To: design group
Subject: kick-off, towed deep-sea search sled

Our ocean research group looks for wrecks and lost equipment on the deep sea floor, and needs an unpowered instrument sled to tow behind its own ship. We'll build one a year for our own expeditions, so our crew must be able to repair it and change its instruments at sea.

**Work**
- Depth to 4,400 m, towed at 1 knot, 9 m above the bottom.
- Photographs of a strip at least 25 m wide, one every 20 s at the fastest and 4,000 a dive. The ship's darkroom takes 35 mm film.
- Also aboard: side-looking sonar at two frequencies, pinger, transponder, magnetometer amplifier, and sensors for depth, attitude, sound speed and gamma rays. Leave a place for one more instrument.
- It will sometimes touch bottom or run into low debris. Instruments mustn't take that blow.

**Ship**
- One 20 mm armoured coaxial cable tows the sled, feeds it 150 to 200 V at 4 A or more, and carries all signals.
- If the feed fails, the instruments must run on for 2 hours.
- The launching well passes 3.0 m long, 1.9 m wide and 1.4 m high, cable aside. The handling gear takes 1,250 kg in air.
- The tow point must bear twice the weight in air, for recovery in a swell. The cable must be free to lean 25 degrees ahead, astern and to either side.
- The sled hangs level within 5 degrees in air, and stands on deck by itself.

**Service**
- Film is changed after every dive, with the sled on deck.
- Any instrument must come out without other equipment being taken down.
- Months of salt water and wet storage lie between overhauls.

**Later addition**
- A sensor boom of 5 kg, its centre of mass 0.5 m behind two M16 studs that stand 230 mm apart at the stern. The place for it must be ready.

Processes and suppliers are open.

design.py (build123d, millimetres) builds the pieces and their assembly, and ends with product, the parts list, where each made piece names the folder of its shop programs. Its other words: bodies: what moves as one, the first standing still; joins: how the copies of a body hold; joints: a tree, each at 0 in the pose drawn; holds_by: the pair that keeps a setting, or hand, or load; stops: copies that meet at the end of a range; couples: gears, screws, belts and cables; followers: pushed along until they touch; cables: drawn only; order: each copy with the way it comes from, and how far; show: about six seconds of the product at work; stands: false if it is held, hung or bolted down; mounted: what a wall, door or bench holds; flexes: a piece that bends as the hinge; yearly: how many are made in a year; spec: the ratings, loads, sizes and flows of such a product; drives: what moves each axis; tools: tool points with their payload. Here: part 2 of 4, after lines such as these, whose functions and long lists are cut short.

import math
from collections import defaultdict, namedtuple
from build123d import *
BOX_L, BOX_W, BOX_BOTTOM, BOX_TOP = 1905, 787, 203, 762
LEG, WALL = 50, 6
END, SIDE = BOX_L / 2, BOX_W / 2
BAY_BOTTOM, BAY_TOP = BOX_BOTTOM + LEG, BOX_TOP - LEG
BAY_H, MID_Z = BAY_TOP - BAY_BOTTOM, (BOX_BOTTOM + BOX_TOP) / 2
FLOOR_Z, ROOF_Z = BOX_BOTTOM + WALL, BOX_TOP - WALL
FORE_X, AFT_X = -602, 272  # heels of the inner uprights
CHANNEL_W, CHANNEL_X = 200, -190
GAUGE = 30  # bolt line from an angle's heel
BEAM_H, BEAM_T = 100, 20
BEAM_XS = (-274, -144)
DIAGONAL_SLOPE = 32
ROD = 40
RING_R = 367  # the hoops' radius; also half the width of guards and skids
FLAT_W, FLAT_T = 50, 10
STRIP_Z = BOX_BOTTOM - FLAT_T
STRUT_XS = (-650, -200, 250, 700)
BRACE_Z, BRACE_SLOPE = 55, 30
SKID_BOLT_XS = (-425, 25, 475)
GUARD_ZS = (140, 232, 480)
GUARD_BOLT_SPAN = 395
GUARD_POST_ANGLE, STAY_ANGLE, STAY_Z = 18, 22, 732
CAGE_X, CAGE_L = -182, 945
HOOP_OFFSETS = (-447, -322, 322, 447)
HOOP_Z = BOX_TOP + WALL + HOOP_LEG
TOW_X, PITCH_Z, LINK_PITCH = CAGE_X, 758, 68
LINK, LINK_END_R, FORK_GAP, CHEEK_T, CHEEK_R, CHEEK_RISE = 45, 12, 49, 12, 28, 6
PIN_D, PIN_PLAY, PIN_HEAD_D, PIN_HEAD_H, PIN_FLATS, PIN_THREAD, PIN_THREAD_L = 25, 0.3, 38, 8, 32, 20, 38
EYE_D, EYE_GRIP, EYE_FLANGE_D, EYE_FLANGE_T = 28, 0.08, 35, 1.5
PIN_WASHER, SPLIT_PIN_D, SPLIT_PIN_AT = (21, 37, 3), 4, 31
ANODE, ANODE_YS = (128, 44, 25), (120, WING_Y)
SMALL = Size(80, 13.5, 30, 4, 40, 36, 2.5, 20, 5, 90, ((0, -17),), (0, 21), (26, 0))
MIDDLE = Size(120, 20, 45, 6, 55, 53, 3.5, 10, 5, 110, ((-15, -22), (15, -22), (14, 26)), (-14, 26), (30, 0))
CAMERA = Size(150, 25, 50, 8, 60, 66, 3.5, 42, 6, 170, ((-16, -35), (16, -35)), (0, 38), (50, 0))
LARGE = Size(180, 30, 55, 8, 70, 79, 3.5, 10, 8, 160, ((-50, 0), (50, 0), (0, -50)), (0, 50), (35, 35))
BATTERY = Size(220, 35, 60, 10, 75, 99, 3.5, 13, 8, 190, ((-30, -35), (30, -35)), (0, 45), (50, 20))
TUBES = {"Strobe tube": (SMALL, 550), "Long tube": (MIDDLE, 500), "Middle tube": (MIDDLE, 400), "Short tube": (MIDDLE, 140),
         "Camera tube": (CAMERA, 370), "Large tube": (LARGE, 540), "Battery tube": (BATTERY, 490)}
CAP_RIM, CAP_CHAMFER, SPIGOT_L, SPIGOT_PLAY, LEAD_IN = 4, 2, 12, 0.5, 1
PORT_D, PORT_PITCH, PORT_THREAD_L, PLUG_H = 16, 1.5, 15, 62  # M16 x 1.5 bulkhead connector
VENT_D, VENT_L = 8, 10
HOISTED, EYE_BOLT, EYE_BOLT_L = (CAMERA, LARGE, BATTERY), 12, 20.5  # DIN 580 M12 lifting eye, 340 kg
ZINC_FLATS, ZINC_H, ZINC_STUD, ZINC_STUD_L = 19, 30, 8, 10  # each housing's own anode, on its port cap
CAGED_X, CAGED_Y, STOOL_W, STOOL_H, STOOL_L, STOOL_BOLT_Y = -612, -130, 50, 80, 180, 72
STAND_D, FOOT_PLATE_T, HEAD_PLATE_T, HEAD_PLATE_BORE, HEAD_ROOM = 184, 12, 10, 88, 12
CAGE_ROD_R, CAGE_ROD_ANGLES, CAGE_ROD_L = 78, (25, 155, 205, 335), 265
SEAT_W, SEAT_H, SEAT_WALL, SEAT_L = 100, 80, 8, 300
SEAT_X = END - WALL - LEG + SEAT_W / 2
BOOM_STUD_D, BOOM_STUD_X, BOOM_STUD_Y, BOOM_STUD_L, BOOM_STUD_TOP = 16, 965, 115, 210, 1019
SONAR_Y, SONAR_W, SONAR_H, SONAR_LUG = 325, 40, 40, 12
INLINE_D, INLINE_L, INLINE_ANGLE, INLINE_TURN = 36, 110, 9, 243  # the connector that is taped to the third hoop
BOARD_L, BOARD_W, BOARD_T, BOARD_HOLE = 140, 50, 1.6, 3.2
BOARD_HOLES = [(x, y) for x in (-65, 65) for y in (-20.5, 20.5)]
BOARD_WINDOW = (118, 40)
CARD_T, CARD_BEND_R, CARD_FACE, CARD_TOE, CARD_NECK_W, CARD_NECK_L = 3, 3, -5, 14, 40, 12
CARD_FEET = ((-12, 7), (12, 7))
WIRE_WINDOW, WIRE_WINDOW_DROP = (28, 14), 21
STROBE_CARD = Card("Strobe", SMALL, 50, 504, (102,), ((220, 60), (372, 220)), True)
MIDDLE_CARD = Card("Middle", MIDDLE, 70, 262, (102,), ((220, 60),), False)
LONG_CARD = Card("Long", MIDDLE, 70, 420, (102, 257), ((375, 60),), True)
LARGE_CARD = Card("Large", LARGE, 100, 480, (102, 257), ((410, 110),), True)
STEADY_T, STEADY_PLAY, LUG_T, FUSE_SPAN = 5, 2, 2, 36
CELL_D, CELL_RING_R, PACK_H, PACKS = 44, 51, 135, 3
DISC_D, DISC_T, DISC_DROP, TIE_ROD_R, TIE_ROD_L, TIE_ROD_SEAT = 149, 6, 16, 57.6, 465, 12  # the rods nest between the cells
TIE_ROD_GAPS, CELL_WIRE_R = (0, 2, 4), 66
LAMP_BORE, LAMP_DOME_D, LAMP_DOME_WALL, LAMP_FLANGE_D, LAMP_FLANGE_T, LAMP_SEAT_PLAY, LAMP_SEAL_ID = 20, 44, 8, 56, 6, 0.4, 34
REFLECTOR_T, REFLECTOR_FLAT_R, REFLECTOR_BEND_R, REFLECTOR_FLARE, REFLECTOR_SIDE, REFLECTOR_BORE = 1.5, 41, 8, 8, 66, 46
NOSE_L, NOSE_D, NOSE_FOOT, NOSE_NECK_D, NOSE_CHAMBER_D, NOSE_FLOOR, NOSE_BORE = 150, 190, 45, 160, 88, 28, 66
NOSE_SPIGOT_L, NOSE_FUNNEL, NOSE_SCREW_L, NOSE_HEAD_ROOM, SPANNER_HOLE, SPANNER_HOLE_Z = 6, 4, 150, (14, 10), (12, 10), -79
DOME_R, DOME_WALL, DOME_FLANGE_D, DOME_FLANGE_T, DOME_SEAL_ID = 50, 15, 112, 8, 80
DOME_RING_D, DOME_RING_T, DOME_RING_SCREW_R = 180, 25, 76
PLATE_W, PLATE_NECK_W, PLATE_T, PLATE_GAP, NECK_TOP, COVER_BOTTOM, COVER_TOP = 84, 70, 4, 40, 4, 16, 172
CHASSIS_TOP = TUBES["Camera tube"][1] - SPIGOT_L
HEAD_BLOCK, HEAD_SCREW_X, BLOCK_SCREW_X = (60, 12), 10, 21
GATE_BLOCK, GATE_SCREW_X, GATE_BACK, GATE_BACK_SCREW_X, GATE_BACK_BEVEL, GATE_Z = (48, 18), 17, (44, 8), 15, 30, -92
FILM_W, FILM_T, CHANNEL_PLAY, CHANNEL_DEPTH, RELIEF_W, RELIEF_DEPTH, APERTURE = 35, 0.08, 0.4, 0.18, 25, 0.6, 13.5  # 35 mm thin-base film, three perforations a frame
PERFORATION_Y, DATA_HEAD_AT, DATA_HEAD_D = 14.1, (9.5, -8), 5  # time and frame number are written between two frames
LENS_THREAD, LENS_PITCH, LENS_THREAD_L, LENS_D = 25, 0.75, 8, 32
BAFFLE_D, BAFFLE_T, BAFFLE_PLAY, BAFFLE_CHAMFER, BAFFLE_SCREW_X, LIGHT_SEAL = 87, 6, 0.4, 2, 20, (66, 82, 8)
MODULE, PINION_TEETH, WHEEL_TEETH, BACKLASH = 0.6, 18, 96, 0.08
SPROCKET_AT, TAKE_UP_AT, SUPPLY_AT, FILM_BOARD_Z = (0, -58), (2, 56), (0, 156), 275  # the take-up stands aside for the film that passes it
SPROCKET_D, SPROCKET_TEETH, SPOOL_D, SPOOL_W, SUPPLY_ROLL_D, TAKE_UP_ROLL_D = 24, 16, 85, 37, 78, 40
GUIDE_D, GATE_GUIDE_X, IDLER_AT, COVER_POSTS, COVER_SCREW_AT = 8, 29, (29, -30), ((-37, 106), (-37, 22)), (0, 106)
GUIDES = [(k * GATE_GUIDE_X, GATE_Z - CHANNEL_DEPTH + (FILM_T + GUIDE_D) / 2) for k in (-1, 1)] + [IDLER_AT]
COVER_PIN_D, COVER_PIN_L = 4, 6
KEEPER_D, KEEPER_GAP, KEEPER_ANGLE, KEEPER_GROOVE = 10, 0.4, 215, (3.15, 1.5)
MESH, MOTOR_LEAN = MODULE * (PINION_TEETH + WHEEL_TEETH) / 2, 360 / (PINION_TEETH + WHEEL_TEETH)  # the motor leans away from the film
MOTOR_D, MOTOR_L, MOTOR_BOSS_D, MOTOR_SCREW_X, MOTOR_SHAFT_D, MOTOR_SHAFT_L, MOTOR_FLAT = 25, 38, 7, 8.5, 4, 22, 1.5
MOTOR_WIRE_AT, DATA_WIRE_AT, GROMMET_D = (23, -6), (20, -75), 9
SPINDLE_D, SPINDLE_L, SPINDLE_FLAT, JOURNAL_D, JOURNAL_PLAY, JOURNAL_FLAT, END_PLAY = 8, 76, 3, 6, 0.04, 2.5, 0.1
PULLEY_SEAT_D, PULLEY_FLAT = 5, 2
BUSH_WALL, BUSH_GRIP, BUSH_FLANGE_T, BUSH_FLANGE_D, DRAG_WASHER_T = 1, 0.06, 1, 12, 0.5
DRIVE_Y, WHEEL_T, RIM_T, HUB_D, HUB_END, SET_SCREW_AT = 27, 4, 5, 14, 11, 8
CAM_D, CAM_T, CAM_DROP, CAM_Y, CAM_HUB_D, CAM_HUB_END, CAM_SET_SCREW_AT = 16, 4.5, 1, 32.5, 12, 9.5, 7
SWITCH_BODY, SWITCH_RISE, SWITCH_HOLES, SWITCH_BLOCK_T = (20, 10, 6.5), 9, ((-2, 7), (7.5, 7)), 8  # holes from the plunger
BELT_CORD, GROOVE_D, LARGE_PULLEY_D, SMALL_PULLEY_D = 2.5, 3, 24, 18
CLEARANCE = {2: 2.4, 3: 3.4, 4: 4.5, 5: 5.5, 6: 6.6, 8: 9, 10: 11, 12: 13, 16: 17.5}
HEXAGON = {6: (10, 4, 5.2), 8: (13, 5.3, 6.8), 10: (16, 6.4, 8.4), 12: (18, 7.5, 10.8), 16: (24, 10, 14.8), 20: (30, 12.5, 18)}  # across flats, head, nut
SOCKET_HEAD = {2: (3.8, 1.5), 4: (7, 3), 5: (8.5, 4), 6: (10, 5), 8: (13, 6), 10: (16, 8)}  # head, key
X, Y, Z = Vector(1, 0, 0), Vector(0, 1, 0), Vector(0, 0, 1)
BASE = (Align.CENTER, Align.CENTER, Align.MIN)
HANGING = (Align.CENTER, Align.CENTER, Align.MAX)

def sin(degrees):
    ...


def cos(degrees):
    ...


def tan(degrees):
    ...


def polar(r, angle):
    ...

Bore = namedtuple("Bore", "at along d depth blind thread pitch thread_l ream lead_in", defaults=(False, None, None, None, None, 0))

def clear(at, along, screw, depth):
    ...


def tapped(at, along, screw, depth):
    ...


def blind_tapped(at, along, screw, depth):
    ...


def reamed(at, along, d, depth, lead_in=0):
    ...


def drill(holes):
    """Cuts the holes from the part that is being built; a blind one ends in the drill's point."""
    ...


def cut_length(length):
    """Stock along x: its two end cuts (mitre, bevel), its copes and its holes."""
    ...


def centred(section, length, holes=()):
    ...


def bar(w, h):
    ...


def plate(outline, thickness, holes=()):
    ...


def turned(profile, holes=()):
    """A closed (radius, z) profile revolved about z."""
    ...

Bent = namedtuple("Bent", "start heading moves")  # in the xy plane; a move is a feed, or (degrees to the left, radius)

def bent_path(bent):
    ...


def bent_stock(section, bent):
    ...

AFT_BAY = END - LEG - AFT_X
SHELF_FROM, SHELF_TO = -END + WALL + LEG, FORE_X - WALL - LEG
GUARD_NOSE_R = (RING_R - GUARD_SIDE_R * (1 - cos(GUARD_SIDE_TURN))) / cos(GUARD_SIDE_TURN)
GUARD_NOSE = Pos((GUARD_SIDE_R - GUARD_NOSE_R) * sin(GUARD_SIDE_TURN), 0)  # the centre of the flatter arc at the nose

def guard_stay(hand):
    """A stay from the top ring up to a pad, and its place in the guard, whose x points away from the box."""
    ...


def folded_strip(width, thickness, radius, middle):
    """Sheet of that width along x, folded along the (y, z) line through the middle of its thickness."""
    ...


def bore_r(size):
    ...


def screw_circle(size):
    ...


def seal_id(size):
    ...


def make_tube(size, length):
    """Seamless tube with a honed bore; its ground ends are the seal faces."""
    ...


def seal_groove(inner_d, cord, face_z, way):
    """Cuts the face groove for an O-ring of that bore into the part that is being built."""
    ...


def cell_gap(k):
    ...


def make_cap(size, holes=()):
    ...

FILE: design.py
def make_middle_blind_cap():
    return make_cap(MIDDLE)


def make_large_blind_cap():
    return make_cap(LARGE)


def make_battery_blind_cap():
    return make_cap(BATTERY)


def make_strobe_tube():
    return make_tube(*TUBES["Strobe tube"])


def make_long_tube():
    return make_tube(*TUBES["Long tube"])


def make_middle_tube():
    return make_tube(*TUBES["Middle tube"])


def make_short_tube():
    return make_tube(*TUBES["Short tube"])


def make_camera_tube():
    return make_tube(*TUBES["Camera tube"])


def make_large_tube():
    return make_tube(*TUBES["Large tube"])


def make_battery_tube():
    return make_tube(*TUBES["Battery tube"])


def reflector_line(offset):
    """The reflector's inside (offset 0) or outside, from the axis to the rim."""
    radius, turn = REFLECTOR_BEND_R + offset, 90 - REFLECTOR_FLARE
    return Bent((0, -offset), 0, (REFLECTOR_FLAT_R, (turn, radius), REFLECTOR_SIDE))


REFLECTOR_HOLES = [clear((*at, 0), -Z, SMALL.screw, REFLECTOR_T) for at in screw_circle(SMALL)]


def make_reflector():
    inside, outside = bent_path(reflector_line(0)), bent_path(reflector_line(REFLECTOR_T))
    with BuildPart() as part:
        with BuildSketch(Plane.XZ):
            with BuildLine():
                add([inside, outside])
                Line(inside @ 0, outside @ 0)
                Line(inside @ 1, outside @ 1)
            make_face()
        revolve(axis=Axis.Z)
        drill([Bore((0, 0, 0), -Z, REFLECTOR_BORE, REFLECTOR_T), *REFLECTOR_HOLES])
    return part.part


# The nose hangs below the tube's end, z = 0. Its spigot centres it in the honed bore, and is a funnel for the chassis.
NOSE_SPIGOT_R, NOSE_CHAMBER_R = bore_r(CAMERA) - SPIGOT_PLAY / 2, NOSE_CHAMBER_D / 2
NOSE_OUTSIDE = [(NOSE_D / 2 - LEAD_IN, -NOSE_L), (NOSE_D / 2, LEAD_IN - NOSE_L), (NOSE_D / 2, NOSE_FOOT - NOSE_L), (NOSE_NECK_D / 2, 0),
                (NOSE_SPIGOT_R, 0), (NOSE_SPIGOT_R, NOSE_SPIGOT_L - LEAD_IN), (NOSE_SPIGOT_R - LEAD_IN, NOSE_SPIGOT_L)]
NOSE_INSIDE = [(NOSE_CHAMBER_R + NOSE_FUNNEL, NOSE_SPIGOT_L), (NOSE_CHAMBER_R, 0),
               (NOSE_CHAMBER_R, NOSE_FLOOR - NOSE_L), (NOSE_BORE / 2, NOSE_FLOOR - NOSE_L), (NOSE_BORE / 2, -NOSE_L)]
DOME_RING_SCREWS = [polar(DOME_RING_SCREW_R, 20 + 90 * k) for k in range(4)]  # their heads pass beside the hook stud
NOSE_SCREW_HOLES = [clear((*at, z), along, CAMERA.screw, NOSE_L / 2 + 2) for z, along in ((0, -Z), (-NOSE_L, Z)) for at in screw_circle(CAMERA)]
NOSE_FOOT_HOLES = ([Bore((*at, -NOSE_L), Z, *NOSE_HEAD_ROOM) for at in screw_circle(CAMERA)]
                   + [blind_tapped((x, -y, -NOSE_L), Z, 6, 13) for x, y in DOME_RING_SCREWS])  # the ring lies the other way up
NOSE_SIDE_HOLE = Bore((0, -NOSE_D / 2, SPANNER_HOLE_Z), Y, *SPANNER_HOLE, True)


def make_camera_nose():
    with BuildPart() as part:
        add(turned(NOSE_OUTSIDE + NOSE_INSIDE))
        seal_groove(seal_id(CAMERA), CAMERA.cord, 0, -1)
        seal_groove(DOME_SEAL_ID, CAMERA.cord, -NOSE_L, 1)
        drill([*NOSE_SCREW_HOLES, *NOSE_FOOT_HOLES, NOSE_SIDE_HOLE])
    return part.part


DOME_RING_OUTSIDE = [(DOME_RING_D / 2, 0), (DOME_RING_D / 2, DOME_RING_T - 5), (DOME_RING_D / 2 - 5, DOME_RING_T)]
DOME_RING_INSIDE = [(DOME_FLANGE_D / 2 + 0.5, 0), (DOME_FLANGE_D / 2 + 0.5, DOME_FLANGE_T), (DOME_R + 0.5, DOME_FLANGE_T), (DOME_R + 0.5, DOME_RING_T)]
DOME_RING_HOLES = [clear((*at, 0), Z, 6, DOME_RING_T) for at in DOME_RING_SCREWS]


def make_dome_ring():
    return turned(DOME_RING_OUTSIDE + DOME_RING_INSIDE[::-1], DOME_RING_HOLES)


# ---------------------------------------------------------------- caged housing and stern fittings
STOOL_X = FORE_X - WALL - STOOL_W / 2
STOOL_BOLT_X, STERN_BOLT_X = FORE_X - WALL - GAUGE, END - WALL - GAUGE
CAGE_RODS = [polar(CAGE_ROD_R, angle) for angle in CAGE_ROD_ANGLES]
STOOL_BAR = centred(bar(STOOL_W, STOOL_H), STOOL_L,
                    [clear((k * STOOL_BOLT_Y, STOOL_X - STOOL_BOLT_X, STOOL_H / 2), -Z, 12, STOOL_H) for k in (-1, 1)])
BOOM_SEAT = centred({"type": "box", "w": SEAT_W, "h": SEAT_H, "wall": SEAT_WALL, "r": SEAT_WALL}, SEAT_L,
                    [clear((k * BOOM_STUD_Y, SEAT_X - x, way * SEAT_H / 2), Z * -way, d, SEAT_WALL)
                     for x, way, d in ((STERN_BOLT_X, -1, 12), (BOOM_STUD_X, 1, BOOM_STUD_D)) for k in (-1, 1)])
FOOT_PLATE_HOLES = [tapped((*at, FOOT_PLATE_T), -Z, 10, FOOT_PLATE_T) for at in CAGE_RODS]


def foot_plate_outline():
    """The cap's screw heads stand in four of the holes, and locate the housing."""
    with BuildSketch(mode=Mode.PRIVATE) as sketch:
        Circle(STAND_D / 2)
        with Locations(*screw_circle(MIDDLE)):
            Circle(HEAD_ROOM / 2, mode=Mode.SUBTRACT)
        with Locations(*[(STOOL_BOLT_X - CAGED_X, k * STOOL_BOLT_Y) for k in (-1, 1)]):
            Circle(CLEARANCE[12] / 2, mode=Mode.SUBTRACT)
    return sketch.sketch


def head_plate_outline():
    with BuildSketch(mode=Mode.PRIVATE) as sketch:
        Circle(STAND_D / 2)
        Circle(HEAD_PLATE_BORE / 2, mode=Mode.SUBTRACT)
        for turn in (45, -45):
            SlotCenterToCenter(2 * MIDDLE.screw_r, HEAD_ROOM, rotation=turn, mode=Mode.SUBTRACT)
        with Locations(*CAGE_RODS):
            Circle(CLEARANCE[10] / 2, mode=Mode.SUBTRACT)
    return sketch.sketch


def make_foot_plate():
    return plate(foot_plate_outline(), FOOT_PLATE_T, FOOT_PLATE_HOLES)


def make_head_plate():
    return plate(head_plate_outline(), HEAD_PLATE_T)


def make_stool():
    return cut_length(STOOL_BAR)


def make_boom_seat():
    return cut_length(BOOM_SEAT)


# ================================================================ chassis
def card_outline(card):
    """The hanging part of a card frame, from where its bend ends; y is 0 at the cap."""
    with BuildSketch(mode=Mode.PRIVATE) as sketch:
        with Locations((0, -CARD_T - CARD_BEND_R)):
            Rectangle(CARD_NECK_W, CARD_NECK_L, align=(Align.CENTER, Align.MAX))
        with Locations((0, -CARD_NECK_L)):
            RectangleRounded(card.width, card.length - CARD_NECK_L, 3, align=(Align.CENTER, Align.MAX))
        with Locations((0, -WIRE_WINDOW_DROP)):
            RectangleRounded(*WIRE_WINDOW, 4, mode=Mode.SUBTRACT)
        with Locations(*[(0, -drop) for drop in card.boards]):
            RectangleRounded(*BOARD_WINDOW[::-1], 3, mode=Mode.SUBTRACT)
    return sketch.sketch


def card_end(card):
    return -card.length - CARD_NECK_L


def card_holes(card):
    spots = [(y, -drop + x) for drop in card.boards for x, y in BOARD_HOLES] + [(0, -drop + k * span / 2) for drop, span in card.units for k in (-1, 1)]
    return ([tapped((x, CARD_FACE, z), -Y, 3, CARD_T) for x, z in spots] + [clear((*at, 0), -Z, 4, CARD_T) for at in CARD_FEET]
            + [tapped((*at, card_end(card)), Z, 3, CARD_T) for at in CARD_FEET if card.steady])


def make_card_frame(card):
    """Its foot is screwed to the cap's inner face, z = 0; a second foot carries the steady."""
    middle, low = CARD_FACE - CARD_T / 2, card_end(card) + CARD_T / 2
    with BuildPart() as part:
        add(folded_strip(CARD_NECK_W, CARD_T, CARD_BEND_R, [(CARD_TOE, -CARD_T / 2), (middle, -CARD_T / 2), (middle, -CARD_NECK_L)]))
        extrude(Plane.XZ.offset(-CARD_FACE) * card_outline(card), CARD_T, dir=-Y)
        if card.steady:
            add(folded_strip(CARD_NECK_W, CARD_T, CARD_BEND_R, [(CARD_TOE, low), (middle, low), (middle, -card.length)]))
        drill(card_holes(card))
    return part.part


def make_strobe_card_frame():
    return make_card_frame(STROBE_CARD)


def make_middle_card_frame():
    return make_card_frame(MIDDLE_CARD)


def make_long_card_frame():
    return make_card_frame(LONG_CARD)


def make_large_card_frame():
    return make_card_frame(LARGE_CARD)


STEADY_HOLES = [clear((*at, 0), Z, 3, STEADY_T) for at in CARD_FEET]


def steady_outline(size):
    with BuildSketch(mode=Mode.PRIVATE) as sketch:
        Circle(bore_r(size) - STEADY_PLAY / 2)
    return sketch.sketch


def make_long_steady():
    return plate(steady_outline(MIDDLE), STEADY_T, STEADY_HOLES)


def make_large_steady():
    return plate(steady_outline(LARGE), STEADY_T, STEADY_HOLES)


def make_board():
    with BuildPart() as part:
        Box(BOARD_L, BOARD_W, BOARD_T, align=BASE)
        drill([Bore((*at, 0), Z, BOARD_HOLE, BOARD_T) for at in BOARD_HOLES])
    return part.part


def make_film_board():
    return make_board()


def make_strobe_board():
    return make_board()


def make_pulse_board():
    return make_board()


def make_amplifier_board():
    return make_board()


def make_sensor_board():
    return make_board()


def make_reply_board():
    return make_board()


def make_command_board():
    return make_board()


def make_fuse_board():
    return make_board()


def battery_disc_outline():
    with BuildSketch(mode=Mode.PRIVATE) as sketch:
        Circle(DISC_D / 2)
        for k in range(7):
            with Locations(cell_gap(k)):
                Circle((CLEARANCE[6] if k in TIE_ROD_GAPS else 9) / 2, mode=Mode.SUBTRACT)
    return sketch.sketch


def make_battery_disc():
    return plate(battery_disc_outline(), DISC_T)


# ================================================================ camera mechanism
GATE_BOTTOM = GATE_Z - GATE_BLOCK[1]
MOTOR_AT = (SPROCKET_AT[0] + MESH * sin(MOTOR_LEAN), SPROCKET_AT[1] + MESH * cos(MOTOR_LEAN))
SWITCH_AT = (MOTOR_AT[0], MOTOR_AT[1] + SWITCH_RISE)
SPINDLES = (SPROCKET_AT, TAKE_UP_AT, SUPPLY_AT)
KEEPER_AT = tuple(Vector(*SPROCKET_AT) + Vector(*polar((SPROCKET_D + KEEPER_D) / 2 + KEEPER_GAP, KEEPER_ANGLE)))[:2]
GATE_SCREWS = ([(k * GATE_SCREW_X, GATE_Z - GATE_BLOCK[1] / 2) for k in (-1, 1)]
               + [(k * GATE_BACK_SCREW_X, GATE_Z + GATE_BACK[1] / 2) for k in (-1, 1)] + GUIDES)
HEAD_SCREWS = [(k * BLOCK_SCREW_X, CHASSIS_TOP - HEAD_BLOCK[1] / 2) for k in (-1, 1)]
POST_SCREWS = [*COVER_POSTS, COVER_SCREW_AT]
MOTOR_SCREWS = [(MOTOR_AT[0] + k * MOTOR_SCREW_X, MOTOR_AT[1]) for k in (-1, 1)]
SWITCH_SCREWS = [(SWITCH_AT[0] + x, SWITCH_AT[1] + z) for x, z in SWITCH_HOLES]
BUSH_SEAT_D = JOURNAL_D + 2 * BUSH_WALL  # the spindle bushes close as they are pressed in; their bores are reamed 6 H7 after pressing
BELT_PLATE_HOLES = ([reamed((*at, 0), Z, BUSH_SEAT_D, PLATE_T, 0.3) for at in SPINDLES]
                    + [tapped((y, FILM_BOARD_Z + x, PLATE_T), -Z, 3, PLATE_T) for x, y in BOARD_HOLES])
DRIVE_PLATE_HOLES = [reamed((*SPROCKET_AT, PLATE_T), -Z, BUSH_SEAT_D, PLATE_T, 0.3)] + [tapped((*at, PLATE_T), -Z, 2, PLATE_T) for at in SWITCH_SCREWS]
COVER_HOLES = [reamed((*at, PLATE_T), -Z, d, PLATE_T, 0.3) for d, spots in ((BUSH_SEAT_D, SPINDLES[1:]), (COVER_PIN_D, COVER_POSTS)) for at in spots]


def side_plate_outline(edge, screws, holes=(), window=False):
    """edge: (width, z) from the bottom up."""
    with BuildSketch(mode=Mode.PRIVATE) as sketch:
        Polygon(*[(w / 2, z) for w, z in edge], *[(-w / 2, z) for w, z in edge[::-1]], align=None)
        fillet(sketch.vertices(), 3)
        if window:
            with Locations((0, FILM_BOARD_Z)):
                RectangleRounded(*BOARD_WINDOW[::-1], 3, mode=Mode.SUBTRACT)
        for at, d in [(at, CLEARANCE[3]) for at in screws] + list(holes):
            with Locations(at):
                Circle(d / 2, mode=Mode.SUBTRACT)
    return sketch.sketch


NECK = [(PLATE_NECK_W, GATE_BOTTOM), (PLATE_NECK_W, NECK_TOP)]  # the part of the chassis that enters the nose


def belt_plate_outline():
    """The chassis' backbone. Its corners stand out further than the spools and the wheel, so it and the spool cover alone can touch the bore."""
    return side_plate_outline(NECK + [(PLATE_W, COVER_BOTTOM), (PLATE_W, CHASSIS_TOP)], GATE_SCREWS + HEAD_SCREWS + POST_SCREWS + [KEEPER_AT],
                              [(at, GROMMET_D) for at in (MOTOR_WIRE_AT, DATA_WIRE_AT)], window=True)


def drive_plate_outline():
    return side_plate_outline(NECK, GATE_SCREWS + MOTOR_SCREWS + [KEEPER_AT], [(MOTOR_AT, MOTOR_BOSS_D + 0.2)])


def cover_outline():
    return side_plate_outline([(PLATE_W, COVER_BOTTOM), (PLATE_W, COVER_TOP)], [COVER_SCREW_AT])


def make_drive_plate():
    return plate(drive_plate_outline(), PLATE_T, DRIVE_PLATE_HOLES)


def make_belt_plate():
    return plate(belt_plate_outline(), PLATE_T, BELT_PLATE_HOLES)


def make_spool_cover():
    """One thumb screw frees it from its two pins; the spools then slide off, and belt."""
    return plate(cover_outline(), PLATE_T, COVER_HOLES)


def chassis_block(length, height, screw_x, holes=(), sides=(-1, 1)):
    """A block between the side plates, tapped for them."""
    return centred(bar(PLATE_GAP, height), length,
                   [blind_tapped((k * screw_x, side * PLATE_GAP / 2, 0), Y * -side, 3, 7) for k in (-1, 1) for side in sides] + list(holes))


HEAD_BLOCK_BAR = chassis_block(*HEAD_BLOCK, BLOCK_SCREW_X, [clear((k * HEAD_SCREW_X, 0, HEAD_BLOCK[1] / 2), -Z, 5, HEAD_BLOCK[1]) for k in (-1, 1)], (-1,))
GATE_BACK_BAR = chassis_block(*GATE_BACK, GATE_BACK_SCREW_X, [Bore((*DATA_HEAD_AT, GATE_BACK[1] / 2), -Z, DATA_HEAD_D, GATE_BACK[1])]
                              )._replace(start_cut=(0, -GATE_BACK_BEVEL), end_cut=(0, GATE_BACK_BEVEL))  # the bevels lead the film in
GATE_BAR = chassis_block(*GATE_BLOCK, GATE_SCREW_X, [blind_tapped((k * BAFFLE_SCREW_X, 0, -GATE_BLOCK[1] / 2), Z, 3, 7) for k in (-1, 1)])
GATE_HOLES = [Bore((0, 0, -GATE_BLOCK[1] / 2), Z, APERTURE, GATE_BLOCK[1]),
              Bore((0, 0, -GATE_BLOCK[1] / 2), Z, LENS_THREAD - LENS_PITCH, LENS_THREAD_L + 5, False, LENS_THREAD, LENS_PITCH, LENS_THREAD_L + 2)]
GATE_CHANNELS = ((FILM_W + CHANNEL_PLAY, CHANNEL_DEPTH), (RELIEF_W, RELIEF_DEPTH))


def make_head_block():
    return cut_length(HEAD_BLOCK_BAR)


def make_gate_back():
    return cut_length(GATE_BACK_BAR)


def make_film_gate():
    """The film runs on two rails under its perforations, with 0.1 of play to the gate's back; nothing touches the image."""
    with BuildPart() as part:
        add(cut_length(GATE_BAR))
        with Locations((0, 0, GATE_BLOCK[1] / 2)):
            for width, depth in GATE_CHANNELS:
                Box(GATE_BLOCK[0], width, depth, align=HANGING, mode=Mode.SUBTRACT)
        drill(GATE_HOLES)
    return part.part


BAFFLE_OUTSIDE = [(BAFFLE_D / 2 - BAFFLE_CHAMFER, -BAFFLE_T), (BAFFLE_D / 2, BAFFLE_CHAMFER - BAFFLE_T), (BAFFLE_D / 2, 0)]
BAFFLE_BORE = LENS_D + BAFFLE_PLAY
BAFFLE_HOLES = [clear((k * BAFFLE_SCREW_X, 0, 0), -Z, 3, BAFFLE_T) for k in (-1, 1)]


def make_light_baffle():
    """Screwed flat under the gate and sealed to the nose's floor by a foam ring, it lets light in through the lens alone. It also steadies the chassis."""
    return turned(BAFFLE_OUTSIDE + [(BAFFLE_BORE / 2, 0), (BAFFLE_BORE / 2, -BAFFLE_T)], BAFFLE_HOLES)


GUIDE_HOLES = [blind_tapped((0, 0, side * PLATE_GAP / 2), Z * -side, 3, 7) for side in (-1, 1)]


def make_film_guide():
    with BuildPart() as part:
        Cylinder(GUIDE_D / 2, PLATE_GAP)
        drill(GUIDE_HOLES)
    return part.part


def make_film_keeper():
    """It holds the film on the sprocket; the teeth pass in its two grooves."""
    width, depth = KEEPER_GROOVE
    with BuildPart() as part:
        Cylinder(KEEPER_D / 2, PLATE_GAP)
        with Locations(*[(0, 0, k * PERFORATION_Y - width / 2) for k in (-1, 1)]):
            add(make_ring(KEEPER_D - 2 * depth, KEEPER_D, width), mode=Mode.SUBTRACT)
        drill(GUIDE_HOLES)
    return part.part


COVER_PIN_R, COVER_PIN_END = (COVER_PIN_D - JOURNAL_PLAY) / 2, PLATE_GAP / 2 + COVER_PIN_L
COVER_PIN = [(COVER_PIN_R - 0.5, COVER_PIN_END), (COVER_PIN_R, COVER_PIN_END - 1), (COVER_PIN_R, PLATE_GAP / 2), (GUIDE_D / 2, PLATE_GAP / 2)]


def make_cover_post():
    """A film guide that ends in a pin for the spool cover."""
    return turned([(0, COVER_PIN_END), *COVER_PIN, (GUIDE_D / 2, -PLATE_GAP / 2), (0, -PLATE_GAP / 2)], GUIDE_HOLES[:1])


SEAT_R, JOURNAL_R, SPINDLE_R = ((d - JOURNAL_PLAY) / 2 for d in (PULLEY_SEAT_D, JOURNAL_D, SPINDLE_D))
SPINDLE_SHOULDER = PLATE_GAP / 2 - BUSH_FLANGE_T - END_PLAY
PULLEY_SHOULDER = SPINDLE_SHOULDER + BUSH_FLANGE_T + PLATE_T + DRAG_WASHER_T
SPINDLE_TIP = [(SEAT_R - 0.4, -SPINDLE_L / 2), (SEAT_R, 0.4 - SPINDLE_L / 2), (SEAT_R, -PULLEY_SHOULDER), (JOURNAL_R, -PULLEY_SHOULDER),
               (JOURNAL_R, -SPINDLE_SHOULDER), (SPINDLE_R, -SPINDLE_SHOULDER)]
SPINDLE_TAIL = [(JOURNAL_R - 0.4, SPINDLE_L / 2), (JOURNAL_R, SPINDLE_L / 2 - 0.4), (JOURNAL_R, SPINDLE_SHOULDER), (SPINDLE_R, SPINDLE_SHOULDER)]


def make_spindle():
    """The pulley seats on a shoulder, which sets the drag washer's height. The long flat drives the spool; the short ones take set screws."""
    with BuildPart() as part:
        add(turned([(0, -SPINDLE_L / 2), *SPINDLE_TIP, *SPINDLE_TAIL[::-1], (0, SPINDLE_L / 2)]))
        for flat, z, length in ((SPINDLE_FLAT, 0, 2 * SPINDLE_SHOULDER), (JOURNAL_FLAT, DRIVE_Y + HUB_END, 2 * HUB_END), (PULLEY_FLAT, -DRIVE_Y - HUB_END, 2 * HUB_END)):
            with Locations((flat, 0, z)):
                Box(SPINDLE_D, SPINDLE_D, length, align=(Align.MIN, Align.CENTER, Align.CENTER), mode=Mode.SUBTRACT)
    return part.part


def gear_outline(teeth):
    """20 degree involute teeth, the first on +x."""
    pitch_r = MODULE * teeth / 2
    base_r, root_r, tip_r = pitch_r * cos(20), pitch_r - 1.25 * MODULE, pitch_r + MODULE

    def involute(r):
        pressure = math.acos(min(base_r / r, 1))
        return math.degrees(math.tan(pressure) - pressure)

    def half_tooth(r):
        return 90 / teeth - math.degrees(BACKLASH / 2 / pitch_r) + involute(pitch_r) - involute(r)

    radii = [root_r + (tip_r - root_r) * k / 5 for k in range(6)]
    with BuildSketch(mode=Mode.PRIVATE) as sketch:
        with BuildLine():
            for k in range(teeth):
                middle, step = 360 * k / teeth, 360 / teeth
                rise, fall = ([polar(r, middle + side * half_tooth(r)) for r in radii] for side in (-1, 1))
                Spline(*rise)
                ThreePointArc(rise[-1], polar(tip_r, middle), fall[-1])
                Spline(*fall)
                ThreePointArc(fall[0], polar(root_r, middle + step / 2), polar(root_r, middle + step - half_tooth(root_r)))
        make_face()
    return sketch.sketch


HUB_BORE = reamed((0, 0, HUB_END), -Z, PULLEY_SEAT_D, HUB_END)
WHEEL_BORE = reamed((0, 0, HUB_END), -Z, JOURNAL_D, HUB_END)
HUB_SET_SCREW = tapped((HUB_D / 2, 0, SET_SCREW_AT), -X, 3, HUB_D / 2 - 2)
PINION_BORE_D, PINION_FLAT = MOTOR_SHAFT_D + JOURNAL_PLAY, MOTOR_FLAT + JOURNAL_PLAY / 2  # the shaft is bought, so the broach gives the play
CAM_BORE = reamed((0, 0, CAM_HUB_END), -Z, MOTOR_SHAFT_D, CAM_HUB_END)
CAM_SET_SCREW = tapped((0, CAM_HUB_D / 2, CAM_SET_SCREW_AT), -Y, 3, CAM_HUB_D / 2 - 1.3)


def make_wheel():
    with BuildPart() as part:
        extrude(gear_outline(WHEEL_TEETH), WHEEL_T, dir=Z)
        Cylinder(HUB_D / 2, HUB_END, align=BASE)
        drill([WHEEL_BORE, HUB_SET_SCREW])
    return part.part


def make_pinion():
    """Its D bore slides onto the motor shaft's flat; it is shut in between the flat's end and the cam."""
    with BuildPart() as part:
        extrude(gear_outline(PINION_TEETH), RIM_T, dir=Z)
        with BuildSketch():
            Circle(PINION_BORE_D / 2)
            split(bisect_by=Plane.YZ.offset(PINION_FLAT), keep=Keep.BOTTOM)
        extrude(amount=RIM_T, mode=Mode.SUBTRACT)
    return part.part


def make_cam():
    """The switch drops onto the flat once a frame."""
    with BuildPart() as part:
        Cylinder(CAM_D / 2, CAM_T, align=BASE)
        split(bisect_by=Plane.YZ.offset(CAM_D / 2 - CAM_DROP), keep=Keep.BOTTOM)
        Cylinder(CAM_HUB_D / 2, CAM_HUB_END, align=BASE)
        drill([CAM_BORE, CAM_SET_SCREW])
    return part.part


def pulley_rim_r(pitch_d):
    return (pitch_d - BELT_CORD + GROOVE_D) / 2


def make_pulley(pitch_d):
    with BuildPart() as part:
        Cylinder(pulley_rim_r(pitch_d), RIM_T, align=BASE)
        Cylinder(HUB_D / 2, HUB_END, align=BASE)
        with Locations((0, 0, RIM_T / 2)):
            Torus(pulley_rim_r(pitch_d), GROOVE_D / 2, mode=Mode.SUBTRACT)
        drill([HUB_BORE, HUB_SET_SCREW])
    return part.part


def make_large_pulley():
    return make_pulley(LARGE_PULLEY_D)


def make_small_pulley():
    return make_pulley(SMALL_PULLEY_D)


SWITCH_SCREW_HOLES = [clear((*at, 0), Z, 2, SWITCH_BLOCK_T) for at in SWITCH_HOLES]


def switch_outline():
    with BuildSketch(mode=Mode.PRIVATE) as sketch:
        with Locations((sum(x for x, _ in SWITCH_HOLES) / 2, 0)):
            Rectangle(*SWITCH_BODY[:2], align=(Align.CENTER, Align.MIN))
    return sketch.sketch


def make_switch_block():
    return plate(switch_outline(), SWITCH_BLOCK_T, SWITCH_SCREW_HOLES)


# ================================================================ bought parts
def hexagon(across_flats, z, height):
    with BuildPart(mode=Mode.PRIVATE) as part:
        with BuildSketch(Plane.XY.offset(z)):
            RegularPolygon(across_flats / 2, 6, major_radius=False)
        extrude(amount=height)
    return part.part

def make_bolt(d, length):
    with BuildPart() as part:
        Cylinder(d / 2, length, align=HANGING)
        add(hexagon(HEXAGON[d][0], 0, HEXAGON[d][1]))
    return part.part


def make_socket_screw(d, length):
    head, key = SOCKET_HEAD[d]
    with BuildPart() as part:
        Cylinder(d / 2, length, align=HANGING)
        Cylinder(head / 2, d, align=BASE)
        add(hexagon(key, 0.45 * d, d), mode=Mode.SUBTRACT)
    return part.part


def make_pan_screw(length):
    with BuildPart() as part:
        add(turned([(0, -length), (1.5, -length), (1.5, 0), (2.8, 0), (2.8, 1.1), (1.6, 2.4), (0, 2.4)]))
        with Locations((0, 0, 2.4)):
            for turn in (0, 90):
                Box(2.8, 0.6, 1.4, rotation=(0, 0, turn), align=HANGING, mode=Mode.SUBTRACT)
    return part.part


def make_set_screw(length):
    with BuildPart() as part:
        Cylinder(1.5, length, align=HANGING)
        add(hexagon(1.5, -1.5, 1.5), mode=Mode.SUBTRACT)
    return part.part


def make_nut(d):
    flats, _, height = HEXAGON[d]
    with BuildPart() as part:
        add(hexagon(flats, 0, height))
        Cylinder(d / 2, height, align=BASE, mode=Mode.SUBTRACT)
    return part.part


def make_lock_nut(d):
    flats, _, height = HEXAGON[d]
    with BuildPart() as part:
        add(make_nut(d))
        add(make_ring(d, 0.94 * flats, height + 0.3 * d))
    return part.part


DOME_NUT_DEPTH = 1.2  # diameters


def make_dome_nut(d):
    flats = HEXAGON[d][0]
    crown = 0.475 * flats
    with BuildPart() as part:
        add(hexagon(flats, 0, 0.8 * d))
        Cylinder(crown, 2 * d - crown, align=BASE)
        with Locations((0, 0, 2 * d - crown)):
            Sphere(crown)
        Cylinder(d / 2, DOME_NUT_DEPTH * d, align=BASE, mode=Mode.SUBTRACT)
    return part.part


def make_relief_valve():
    with BuildPart() as part:
        add(make_bolt(VENT_D, VENT_L))
        Cylinder(6, 18, align=BASE)
    return part.part


def make_eye_bolt():
    with BuildPart() as part:
        add(stepped((EYE_BOLT, -EYE_BOLT_L), (EYE_BOLT, 0), (30, 0), (30, 6), (18, 10)))
        with Locations((0, 0, 27)):
            Torus(21, 5.8, rotation=(90, 0, 0))
    return part.part


def make_thumb_screw():
    return stepped((3, -10), (3, 0), (6, 0), (6, 5), (12, 5), (12, 7.5))


def make_split_pin():
    """Along x, through the tow pin; its legs are spread."""
    r, reach = SPLIT_PIN_D / 2 - 0.15, PIN_THREAD / 2 + 1
    with BuildPart() as part:
        Cylinder(r, 2 * reach + 2, rotation=(0, 90, 0))
        with Locations((-reach - 3, 0, 0)):
            Torus(2.7, 1)
        with BuildSketch():
            for k in (-1, 1):
                with Locations(Pos(reach, 0) * Rot(0, 0, 60 * k)):
                    Rectangle(12, 1.6, align=(Align.MIN, Align.CENTER))
        extrude(amount=1.5, both=True)
    return part.part


def make_tow_bush():
    inner, outer, flange = PIN_D / 2, (EYE_D + EYE_GRIP) / 2, EYE_FLANGE_D / 2
    return turned([(inner, -CHEEK_T), (outer - 0.5, -CHEEK_T), (outer, 1 - CHEEK_T), (outer, 0), (flange, 0), (flange, EYE_FLANGE_T), (inner, EYE_FLANGE_T)])


def make_earth_lug():
    with BuildPart() as part:
        with BuildSketch():
            SlotOverall(36, 13, rotation=90)
        extrude(amount=LUG_T)
        drill([clear((0, 0, 0), Z, 6, LUG_T)])
    return part.part


def make_anode():
    with BuildPart() as part:
        Box(*ANODE, align=BASE)
        fillet(part.edges().filter_by(Axis.Z), 10)
        drill([clear((k * (ANODE_YS[1] - ANODE_YS[0]) / 2, 0, 0), Z, 12, ANODE[2]) for k in (-1, 1)])
    return part.part


def make_housing_anode():
    """A zinc hexagon on a cast-in stud; the saddles insulate the housing from the frame's anodes."""
    with BuildPart() as part:
        Cylinder(ZINC_STUD / 2, ZINC_STUD_L, align=HANGING)
        add(hexagon(ZINC_FLATS, 0, ZINC_H))
    return part.part


def make_threaded_rod(d, length):
    return turned([(0, -length), (d / 2, -length), (d / 2, 0), (0, 0)])


def make_ring(bore, outside, height):
    return turned([(bore / 2, 0), (outside / 2, 0), (outside / 2, height), (bore / 2, height)])


def make_o_ring(bore, cord):
    with BuildPart() as part:
        Torus((bore + cord) / 2, cord / 2)
    return part.part


def stepped(*steps):
    """A round part along z from (diameter, z) points, both ends closed."""
    return turned([(0, steps[0][1]), *[(d / 2, z) for d, z in steps], (0, steps[-1][1])])


def port_fitting(*steps):
    """Something that screws into a connector port: thread, hexagon with its own O-ring, then the given body."""
    with BuildPart() as part:
        Cylinder(PORT_D / 2, PORT_THREAD_L, align=HANGING)
        add(hexagon(22, 0, 8))
        add(stepped(*steps))
    return part.part


def make_connector():
    return port_fitting((18, 8), (18, 14), (21, 14), (21, 38), (11, PLUG_H))


def make_blanking_plug():
    return port_fitting((18, 8), (16, 10))


def make_inline_connector():
    end = INLINE_L / 2
    return stepped((20, -end), (30, 8 - end), (30, -30), (INLINE_D, -28), (INLINE_D, 28), (30, 30), (26, end - 10), (12, end))


def make_pinger_transducer():
    return port_fitting((20, 8), (20, 97), (146, 97), (150, 100), (150, 122), (134, 130))


def make_transponder_transducer():
    return port_fitting((20, 8), (20, 66), (60, 66), (60, 80), (95, 80), (95, 222), (85, 228))


def make_velocimeter_head():
    with BuildPart() as part:
        add(port_fitting((20, 8), (20, 30), (28, 30), (28, 100)))
        with Locations((0, 0, 50)):
            Box(18, 40, 38, align=BASE, mode=Mode.SUBTRACT)
    return part.part


def make_depth_sensor():
    return stepped((12, -22), (12, 0), (40, 0), (40, 85), (12, 92))


def make_side_transducer():
    span = STRUT_XS[1] - STRUT_XS[0]
    with BuildPart() as part:
        Box(span + FLAT_W, SONAR_W, SONAR_LUG, align=HANGING)
        Box(span - 30, SONAR_W, SONAR_H, align=HANGING)
        fillet(part.edges().filter_by(Axis.X).group_by(Axis.Z)[0], 12)
        drill([clear((k * span / 2, 0, 0), -Z, 8, SONAR_LUG) for k in (-1, 1)])
    return part.part


UNITS = {  # length, width, height, span of the lugs
    "Transformer": (46, 34, 24, 60), "Flash charger": (46, 34, 24, 60), "Flash capacitor": (204, 34, 24, 220), "Tilt sensor": (46, 40, 30, 60),
    "Interval timer": (46, 40, 20, 60), "Scintillation counter": (46, 36, 32, 60), "Magnetometer amplifier": (46, 40, 20, 60),
    "Line transformer": (92, 76, 52, 110), "Carrier transformer": (92, 70, 36, 110),
    "Charging converter": (96, 84, 46, 110), "Battery fuse": (26, 18, 12, FUSE_SPAN)}


def make_unit(name):
    length, width, height, span = UNITS[name]
    with BuildPart() as part:
        Box(length, width, height, align=BASE)
        fillet(part.edges().filter_by(Axis.X).group_by(Axis.Z)[-1], 5)
        Box(span + 10, 14, LUG_T, align=BASE)
        drill([clear((k * span / 2, 0, 0), Z, 3, LUG_T) for k in (-1, 1)])
    return part.part


def make_velocimeter_circuit():
    """A potted block on a foot like a card frame's."""
    with BuildPart() as part:
        with Locations((0, CARD_FACE - CARD_T, 0)):
            Box(CARD_NECK_W, CARD_TOE - CARD_FACE + CARD_T, CARD_T, align=(Align.CENTER, Align.MIN, Align.MAX))
            Box(CARD_NECK_W, 8, 100, align=(Align.CENTER, Align.MIN, Align.MAX))
        with Locations((0, CARD_FACE - CARD_T, -30)):
            Box(50, 20, 70, align=(Align.CENTER, Align.MAX, Align.MAX))
        drill([clear((*at, 0), -Z, 4, CARD_T) for at in CARD_FEET])
    return part.part


def make_desiccant():
    with BuildPart() as part:
        Box(44, 28, 9, align=BASE)
        fillet(part.edges().group_by(Axis.Z)[-1], 3)
    return part.part


def make_cell_pack():
    with BuildPart() as part:
        with BuildSketch():
            Circle(CELL_RING_R)
            with PolarLocations(CELL_RING_R, 7, start_angle=180 / 7):
                Circle(CELL_D / 2 - 0.2)
        extrude(amount=PACK_H)
    return part.part


def make_flash_lamp():
    """Its base lies under the card frame's foot, z = 0; the stem with the trigger coil reaches through the lamp cap, and the xenon tube plugs into it."""
    with BuildPart() as part:
        add(stepped((50, 0), (50, STEADY_T), (LAMP_BORE - 2, STEADY_T), (LAMP_BORE - 2, 49), (16, 49), (16, 88), (8, 92)))
        drill([clear((*at, 0), Z, 3, STEADY_T) for at in CARD_FEET])
    return part.part


def glass_dome(outer_r, wall, straight):
    with BuildPart() as part:
        for r, mode in ((outer_r, Mode.ADD), (outer_r - wall, Mode.SUBTRACT)):
            with BuildSketch(Plane.XZ):
                with Locations((0, straight)):
                    Circle(r)
                if straight:
                    Rectangle(2 * r, straight, align=(Align.CENTER, Align.MIN))
                Rectangle(2 * r, 2 * (straight + r), align=Align.MIN, mode=Mode.INTERSECT)
            revolve(axis=Axis.Z, mode=mode)
    return part.part


def make_lamp_dome():
    with BuildPart() as part:
        add(glass_dome(LAMP_DOME_D / 2, LAMP_DOME_WALL, 40))
        add(make_ring(LAMP_DOME_D - LAMP_DOME_WALL, LAMP_FLANGE_D, LAMP_FLANGE_T))
    return part.part


def make_camera_dome():
    with BuildPart() as part:
        add(glass_dome(DOME_R, DOME_WALL, 0))
        add(make_ring(2 * DOME_R - DOME_WALL, DOME_FLANGE_D, DOME_FLANGE_T))
    return part.part


def make_lens():
    return stepped((LENS_THREAD, -LENS_THREAD_L), (LENS_THREAD, 0), (LENS_D, 0), (LENS_D, 24), (40, 30), (40, 42), (26, 47))


def make_data_head():
    return stepped((DATA_HEAD_D - 0.1, 0.5 - GATE_BACK[1]), (DATA_HEAD_D - 0.1, 0), (8, 0), (8, 4))


def make_bush():
    inner, outer, flange = JOURNAL_D / 2, (BUSH_SEAT_D + BUSH_GRIP) / 2, BUSH_FLANGE_D / 2
    return turned([(inner, -PLATE_T), (outer, -PLATE_T), (outer, 0), (flange, 0), (flange, BUSH_FLANGE_T), (inner, BUSH_FLANGE_T)])


def make_grommet():
    bore, neck, lip = GROMMET_D / 2 - 1.5, GROMMET_D / 2, GROMMET_D / 2 + 1.5
    return turned([(bore, -1.5), (lip, -1.5), (lip, 0), (neck, 0), (neck, PLATE_T), (lip, PLATE_T), (lip, PLATE_T + 1.5), (bore, PLATE_T + 1.5)])


def make_motor():
    with BuildPart() as part:
        add(stepped((MOTOR_D, -MOTOR_L), (MOTOR_D, 0), (MOTOR_BOSS_D, 0), (MOTOR_BOSS_D, 2.5)))
        drill([Bore((0, 0, 2.5), -Z, MOTOR_SHAFT_D + 0.04, 10.5)] + [Bore((k * MOTOR_SCREW_X, 0, 0), -Z, 3, 5) for k in (-1, 1)])
    return part.part


def make_motor_shaft():
    with BuildPart() as part:
        add(stepped((MOTOR_SHAFT_D, -8), (MOTOR_SHAFT_D, MOTOR_SHAFT_L - 0.4), (MOTOR_SHAFT_D - 0.8, MOTOR_SHAFT_L)))
        with Locations((0, MOTOR_FLAT, DRIVE_Y - PLATE_GAP / 2)):
            Box(MOTOR_SHAFT_D, MOTOR_SHAFT_D, MOTOR_SHAFT_L, align=(Align.CENTER, Align.MIN, Align.MIN), mode=Mode.SUBTRACT)
    return part.part


PLUNGER_OUT = SWITCH_RISE - CAM_D / 2 + CAM_DROP


def make_switch():
    return plate(switch_outline(), SWITCH_BODY[2], [Bore((0, 0, SWITCH_BODY[2] / 2), Y, 2.1, 3.2), *SWITCH_SCREW_HOLES])


def make_switch_plunger():
    with BuildPart() as part:
        Cylinder(1, PLUNGER_OUT + 2, align=BASE)
        fillet(part.edges().sort_by(Axis.Z)[0], 0.9)
    return part.part


def spindle_hole():
    with BuildPart(mode=Mode.PRIVATE) as part:
        Cylinder(SPINDLE_D / 2, SPINDLE_L)
        split(bisect_by=Plane.YZ.offset(SPINDLE_FLAT + 0.02), keep=Keep.BOTTOM)
    return part.part


def make_spool(roll_d):
    with BuildPart() as part:
        Cylinder(SPOOL_D / 2, SPOOL_W)
        Cylinder(SPOOL_D / 2, FILM_W + CHANNEL_PLAY, mode=Mode.SUBTRACT)
        Cylinder(roll_d / 2, SPOOL_W)
        add(spindle_hole(), mode=Mode.SUBTRACT)
    return part.part


def make_sprocket():
    with BuildPart() as part:
        Cylinder(SPROCKET_D / 2, SPOOL_W)
        with Locations((0, 0, -PERFORATION_Y), (0, 0, PERFORATION_Y)):
            with PolarLocations(SPROCKET_D / 2, SPROCKET_TEETH):
                Box(2.4, 1.2, 1.6)
        add(spindle_hole(), mode=Mode.SUBTRACT)
    return part.part


BELT_RUN = Vector(*TAKE_UP_AT) - Vector(*SPROCKET_AT)


def loop_round(large, small, apart):
    """A taut loop round a circle at the origin and a smaller one along +x."""
    lean = math.degrees(math.asin((large - small) / apart))
    span = apart * cos(lean)
    return Bent(polar(large, lean - 90), lean, (span, (180 - 2 * lean, small), span, (180 + 2 * lean, large)))


def make_belt():
    return bent_stock({"type": "round", "d": BELT_CORD}, loop_round(LARGE_PULLEY_D / 2, SMALL_PULLEY_D / 2, BELT_RUN.length))


TAPE_T, TAPE_W = 1.5, 24


def make_tape_loop(height):
    """Tape wound round an angle, or round two."""
    with BuildPart() as part:
        with BuildSketch():
            RectangleRounded(LEG + 2 * TAPE_T, height + 2 * TAPE_T, TAPE_T)
            Rectangle(LEG, height, mode=Mode.SUBTRACT)
        extrude(amount=TAPE_W / 2, both=True)
    return part.part


def make_connector_tape():
    """Tape wound round a hoop and the connector that lies against it, along +x."""
    with BuildPart() as part:
        for spare, mode in ((TAPE_T, Mode.ADD), (0.025, Mode.SUBTRACT)):
            with BuildSketch():
                with BuildLine():
                    add(bent_path(loop_round(ROD / 2 + spare, INLINE_D / 2 + spare, (ROD + INLINE_D) / 2 + 0.1)))
                make_face()
            extrude(amount=TAPE_W / 2, both=True, mode=mode)
    return part.part


# ================================================================ where each copy stands, and how it goes in
PLACES, JOINS, ORDER, CABLES = defaultdict(list), [], [], []


def frame(origin, z=Z, x=None):
    return Location(Plane(origin, x_dir=x or (X if abs(z.X) < 0.9 else Y), z_dir=z))


def legs(origin, flat, web):
    """The place of a length of stock whose section has its w along flat and its h along web."""
    return frame(origin, web, flat.cross(web))


def point(place, *at):
    return (place * Pos(*at)).position


def way(place, direction):
    return point(place, *direction) - place.position


def listed(vector):
    return [round(v, 4) + 0.0 for v in vector]


def copy(piece, place):
    PLACES[piece].append(place)
    return f"{piece}-{len(PLACES[piece])}"


def step(steps, names, direction, travel):
    steps.append({"put": names, "from": listed(direction), "travel": travel})


def put(steps, piece, place, direction=Z, travel=60):
    name = copy(piece, place)
    step(steps, [name], direction, travel)
    return name


def fasten(steps, piece, places, travel=None, then=()):
    """Screws, nuts and fittings that go in side by side along their axes; then: the rest of their way out."""
    names, out = [copy(piece, place) for place in places], way(places[0], Z)
    travel = travel or float(piece.rpartition("x")[2]) + 2
    if then:
        steps.append({"put": names, "path": [listed(move) for move in (out * travel, *then)]})
    else:
        step(steps, names, out, travel)
    return names


def bolt_through(steps, d, length, heads, out, grip, bolt_way=(), nut_way=()):
    fasten(steps, f"Bolt M{d}x{length}", [frame(head, out) for head in heads], then=bolt_way)
    fasten(steps, f"Lock nut M{d}", [frame(Vector(head) - out * grip, -out) for head in heads], length - grip + 2, nut_way)


def group(name, inside_last=False):
    """A part of the work that is built aside; one that goes into the last group comes before it."""
    built = {"group": name, "steps": []}
    ORDER.insert(len(ORDER) - inside_last, built)
    return built["steps"]


def join(kind, name, *others):
    JOINS.extend([name, other, kind] for other in others)


def lead(d, *corners, finish="black rubber", bodies=("sled", "sled"), ease=14):
    """A cable along these points, each corner rounded over so many diameters at most."""
    corners = [Vector(corner) for corner in corners]
    runs = [b - a for a, b in zip(corners, corners[1:])]
    room = [run.length / (1 if k in (0, len(runs) - 1) else 2) for k, run in enumerate(runs)]
    through = [(corners[0], runs[0])]
    for k, corner in enumerate(corners[1:-1]):
        cut = min(room[k], room[k + 1], ease * d)
        through += [(corner - runs[k].normalized() * cut, runs[k]), (corner + runs[k + 1].normalized() * cut, runs[k + 1])]
    through.append((corners[-1], runs[-1]))
    through = [here for here, after in zip(through, through[1:]) if (after[0] - here[0]).length > d / 2] + through[-1:]
    CABLES.append({"d": d, "finish": finish,
                   "through": [[bodies[k > 0], listed(at), listed(run.normalized())] for k, (at, run) in enumerate(through)]})


SIDES = (-1, 1)  # port, starboard
STATIONS = ((-END, 1), (FORE_X, -1), (AFT_X, -1), (END, -1))  # an upright's heel, and the way its flat leg points
FORE_FACE, AFT_FACE = BEAM_XS[0] - BEAM_T / 2, BEAM_XS[1] + BEAM_T / 2


def lay_out_box():
    """All seams are MIG fillets with 5356 wire; the box is painted after welding."""
    lower = {-1: put(ORDER, "Port lower rail", legs((0, -SIDE, BOX_BOTTOM), Y, Z))}
    members = [put(ORDER, "Cross member", legs((x, 0, FLOOR_Z), X * k, Z))
               for x, k in [(x + k * WALL, k) for x, k in STATIONS] + [(FORE_FACE, 1), (AFT_FACE, -1)]]
    lower[1] = put(ORDER, "Starboard lower rail", legs((0, SIDE, BOX_BOTTOM), -Y, Z), Y)
    shelf = put(ORDER, "Shelf", frame(((SHELF_FROM + SHELF_TO) / 2, 0, FLOOR_Z)))
    for name in (*members, shelf):
        join("weld", name, *lower.values())
    join("weld", shelf, *members[:2])
    uprights, channels, gussets = {}, {}, {}
    for side in SIDES:
        uprights[side] = [put(ORDER, "Corner upright" if abs(x) == END else "Upright", legs((x, side * SIDE, MID_Z), X * k, Y * -side)) for x, k in STATIONS]
        channels[side] = put(ORDER, "Side channel", legs((CHANNEL_X, side * SIDE, MID_Z), X, Y * -side))
        join("weld", lower[side], *uprights[side], channels[side])
        bay = Location((AFT_X + AFT_BAY / 2, 0, 0), (0, 0, 90 + 90 * side))
        fore, aft = uprights[side][2:][::-side]
        rise, s, c = AFT_BAY * tan(DIAGONAL_SLOPE), sin(DIAGONAL_SLOPE), cos(DIAGONAL_SLOPE)
        stub = bay * legs((AFT_BAY / 2, -SIDE, BAY_TOP), Y, Vector(s, 0, -c))
        diagonal = put(ORDER, "Diagonal", bay * legs((AFT_BAY / 2, -SIDE, BAY_TOP - rise), Y, Vector(-s, 0, -c)), Y * side)
        join("weld", diagonal, fore, aft)
        join("weld", put(ORDER, "Lower stub", stub, Y * side), diagonal, fore)
        join("weld", put(ORDER, "Upper stub", stub, Y * side), diagonal, aft)
        for z, up in ((BAY_BOTTOM, 1), (BAY_TOP, -1)):
            out = X.cross(Z * up)
            gussets[side] = put(ORDER, "Gusset", frame(Vector(-END + LEG, side * (SIDE - WALL / 2), z) - out * (WALL / 2), out, X), Y * side)
            join("weld", gussets[side], uprights[side][0], *[lower[side]] * (up > 0))
    beams = [put(ORDER, "Tow beam", legs((x, 0, ROOF_Z - BEAM_H / 2), -X, Z), Z, 120) for x in BEAM_XS]
    for beam in beams:
        join("weld", beam, *channels.values())
    for y in (-FORK_GAP / 2, FORK_GAP / 2 + CHEEK_T):
        join("weld", put(ORDER, "Tow cheek", frame((TOW_X, y, PITCH_Z), -Y, X), Z, 120), *beams)
    members = [put(ORDER, "Deck member" if x in (FORE_X, END) else "Cross member", legs((x + k * WALL, 0, ROOF_Z), X * k, -Z)) for x, k in STATIONS]
    for side, piece in zip(SIDES, ("Port top rail", "Starboard top rail")):
        rail = put(ORDER, piece, legs((0, side * SIDE, BOX_TOP), Y * -side, -Z))
        join("weld", rail, *uprights[side], channels[side], gussets[side], *members, *beams)


def lay_out_skids():
    steps = group("skids")
    strips = {-1: put(steps, "Skid strip", frame((0, -RING_R, STRIP_Z + FLAT_T / 2)))}
    ties = [put(steps, "Skid tie", frame((x, 0, STRIP_Z + FLAT_T / 2), Z, Y)) for x in STRUT_XS]
    strips[1] = put(steps, "Skid strip", frame((0, RING_R, STRIP_Z + FLAT_T / 2)))
    for side in SIDES:
        struts = [put(steps, "Skid strut", frame((x, side * RING_R, ROD / 2), X, Z), -Z) for x in STRUT_XS]
        along, up = Vector(0, -side * cos(BRACE_SLOPE), sin(BRACE_SLOPE)), Vector(0, side * sin(BRACE_SLOPE), cos(BRACE_SLOPE))
        for x, strut, tie in list(zip(STRUT_XS, struts, ties))[1:]:
            join("weld", put(steps, "Skid brace", frame((x, side * RING_R, BRACE_Z), up, along), -Z, 200), strut, tie)
        skid = put(steps, "Skid", frame((0, side * RING_R, ROD / 2), -Y, X), -Z, 200)
        join("weld", skid, *struts)
        join("weld", strips[side], *ties, *struts, skid)
    step(ORDER, ["@skids"], -Z, 60)
    for side in SIDES:
        bolt_through(ORDER, 12, 35, [(x, side * RING_R, FLOOR_Z) for x in SKID_BOLT_XS], Z, WALL + FLAT_T, bolt_way=[Z * LEG, Y * side * 100])


def lay_out_guard(name, end):
    steps, guard, out = group(name), frame((end * (END + FLAT_T), 0, 0), Z, X * end), X * end
    rings = [put(steps, "Guard ring", guard * Pos(0, 0, GUARD_ZS[0]))]
    for piece, low, high in zip(("Short guard post", "Long guard post"), GUARD_ZS, GUARD_ZS[1:]):
        posts = [put(steps, piece, guard * GUARD_NOSE * Rot(0, 0, k * GUARD_POST_ANGLE) * frame((GUARD_NOSE_R, 0, low), Y, Z)) for k in (-1, 1)]
        rings.append(put(steps, "Guard ring", guard * Pos(0, 0, high)))
        for name_of_post in posts:
            join("weld", name_of_post, *rings[-2:])
    stays = {hand: put(steps, piece, guard * guard_stay(hand)[1], way(guard * guard_stay(hand)[1], X))
             for hand, piece in ((1, "Left guard stay"), (-1, "Right guard stay"))}
    for hand, stay in stays.items():
        join("weld", stay, rings[-1])
        join("weld", put(steps, "Guard pad", guard * frame((-FLAT_T / 2, hand * RING_R, 0), X, Z), -out), stay, *rings)
    step(ORDER, ["@" + name], out, 400)
    for side in SIDES:
        for k in (-1, 1):
            head = (end * (END + FLAT_T), side * RING_R, MID_Z + k * GUARD_BOLT_SPAN / 2)
            bolt_through(ORDER, 12, 35, [head], out, FLAT_T + WALL, nut_way=[Z * (MID_Z - head[2]), -out * 40, Y * side * 600])


def on_hoop(x, angle):
    """A place on a hoop's centre line, with z along the rod; angle 0 is at the port side."""
    return frame((x, -RING_R * cos(angle), HOOP_Z + RING_R * sin(angle)), Vector(0, sin(angle), cos(angle)), X)


HOOP_XS = [CAGE_X + offset for offset in HOOP_OFFSETS]
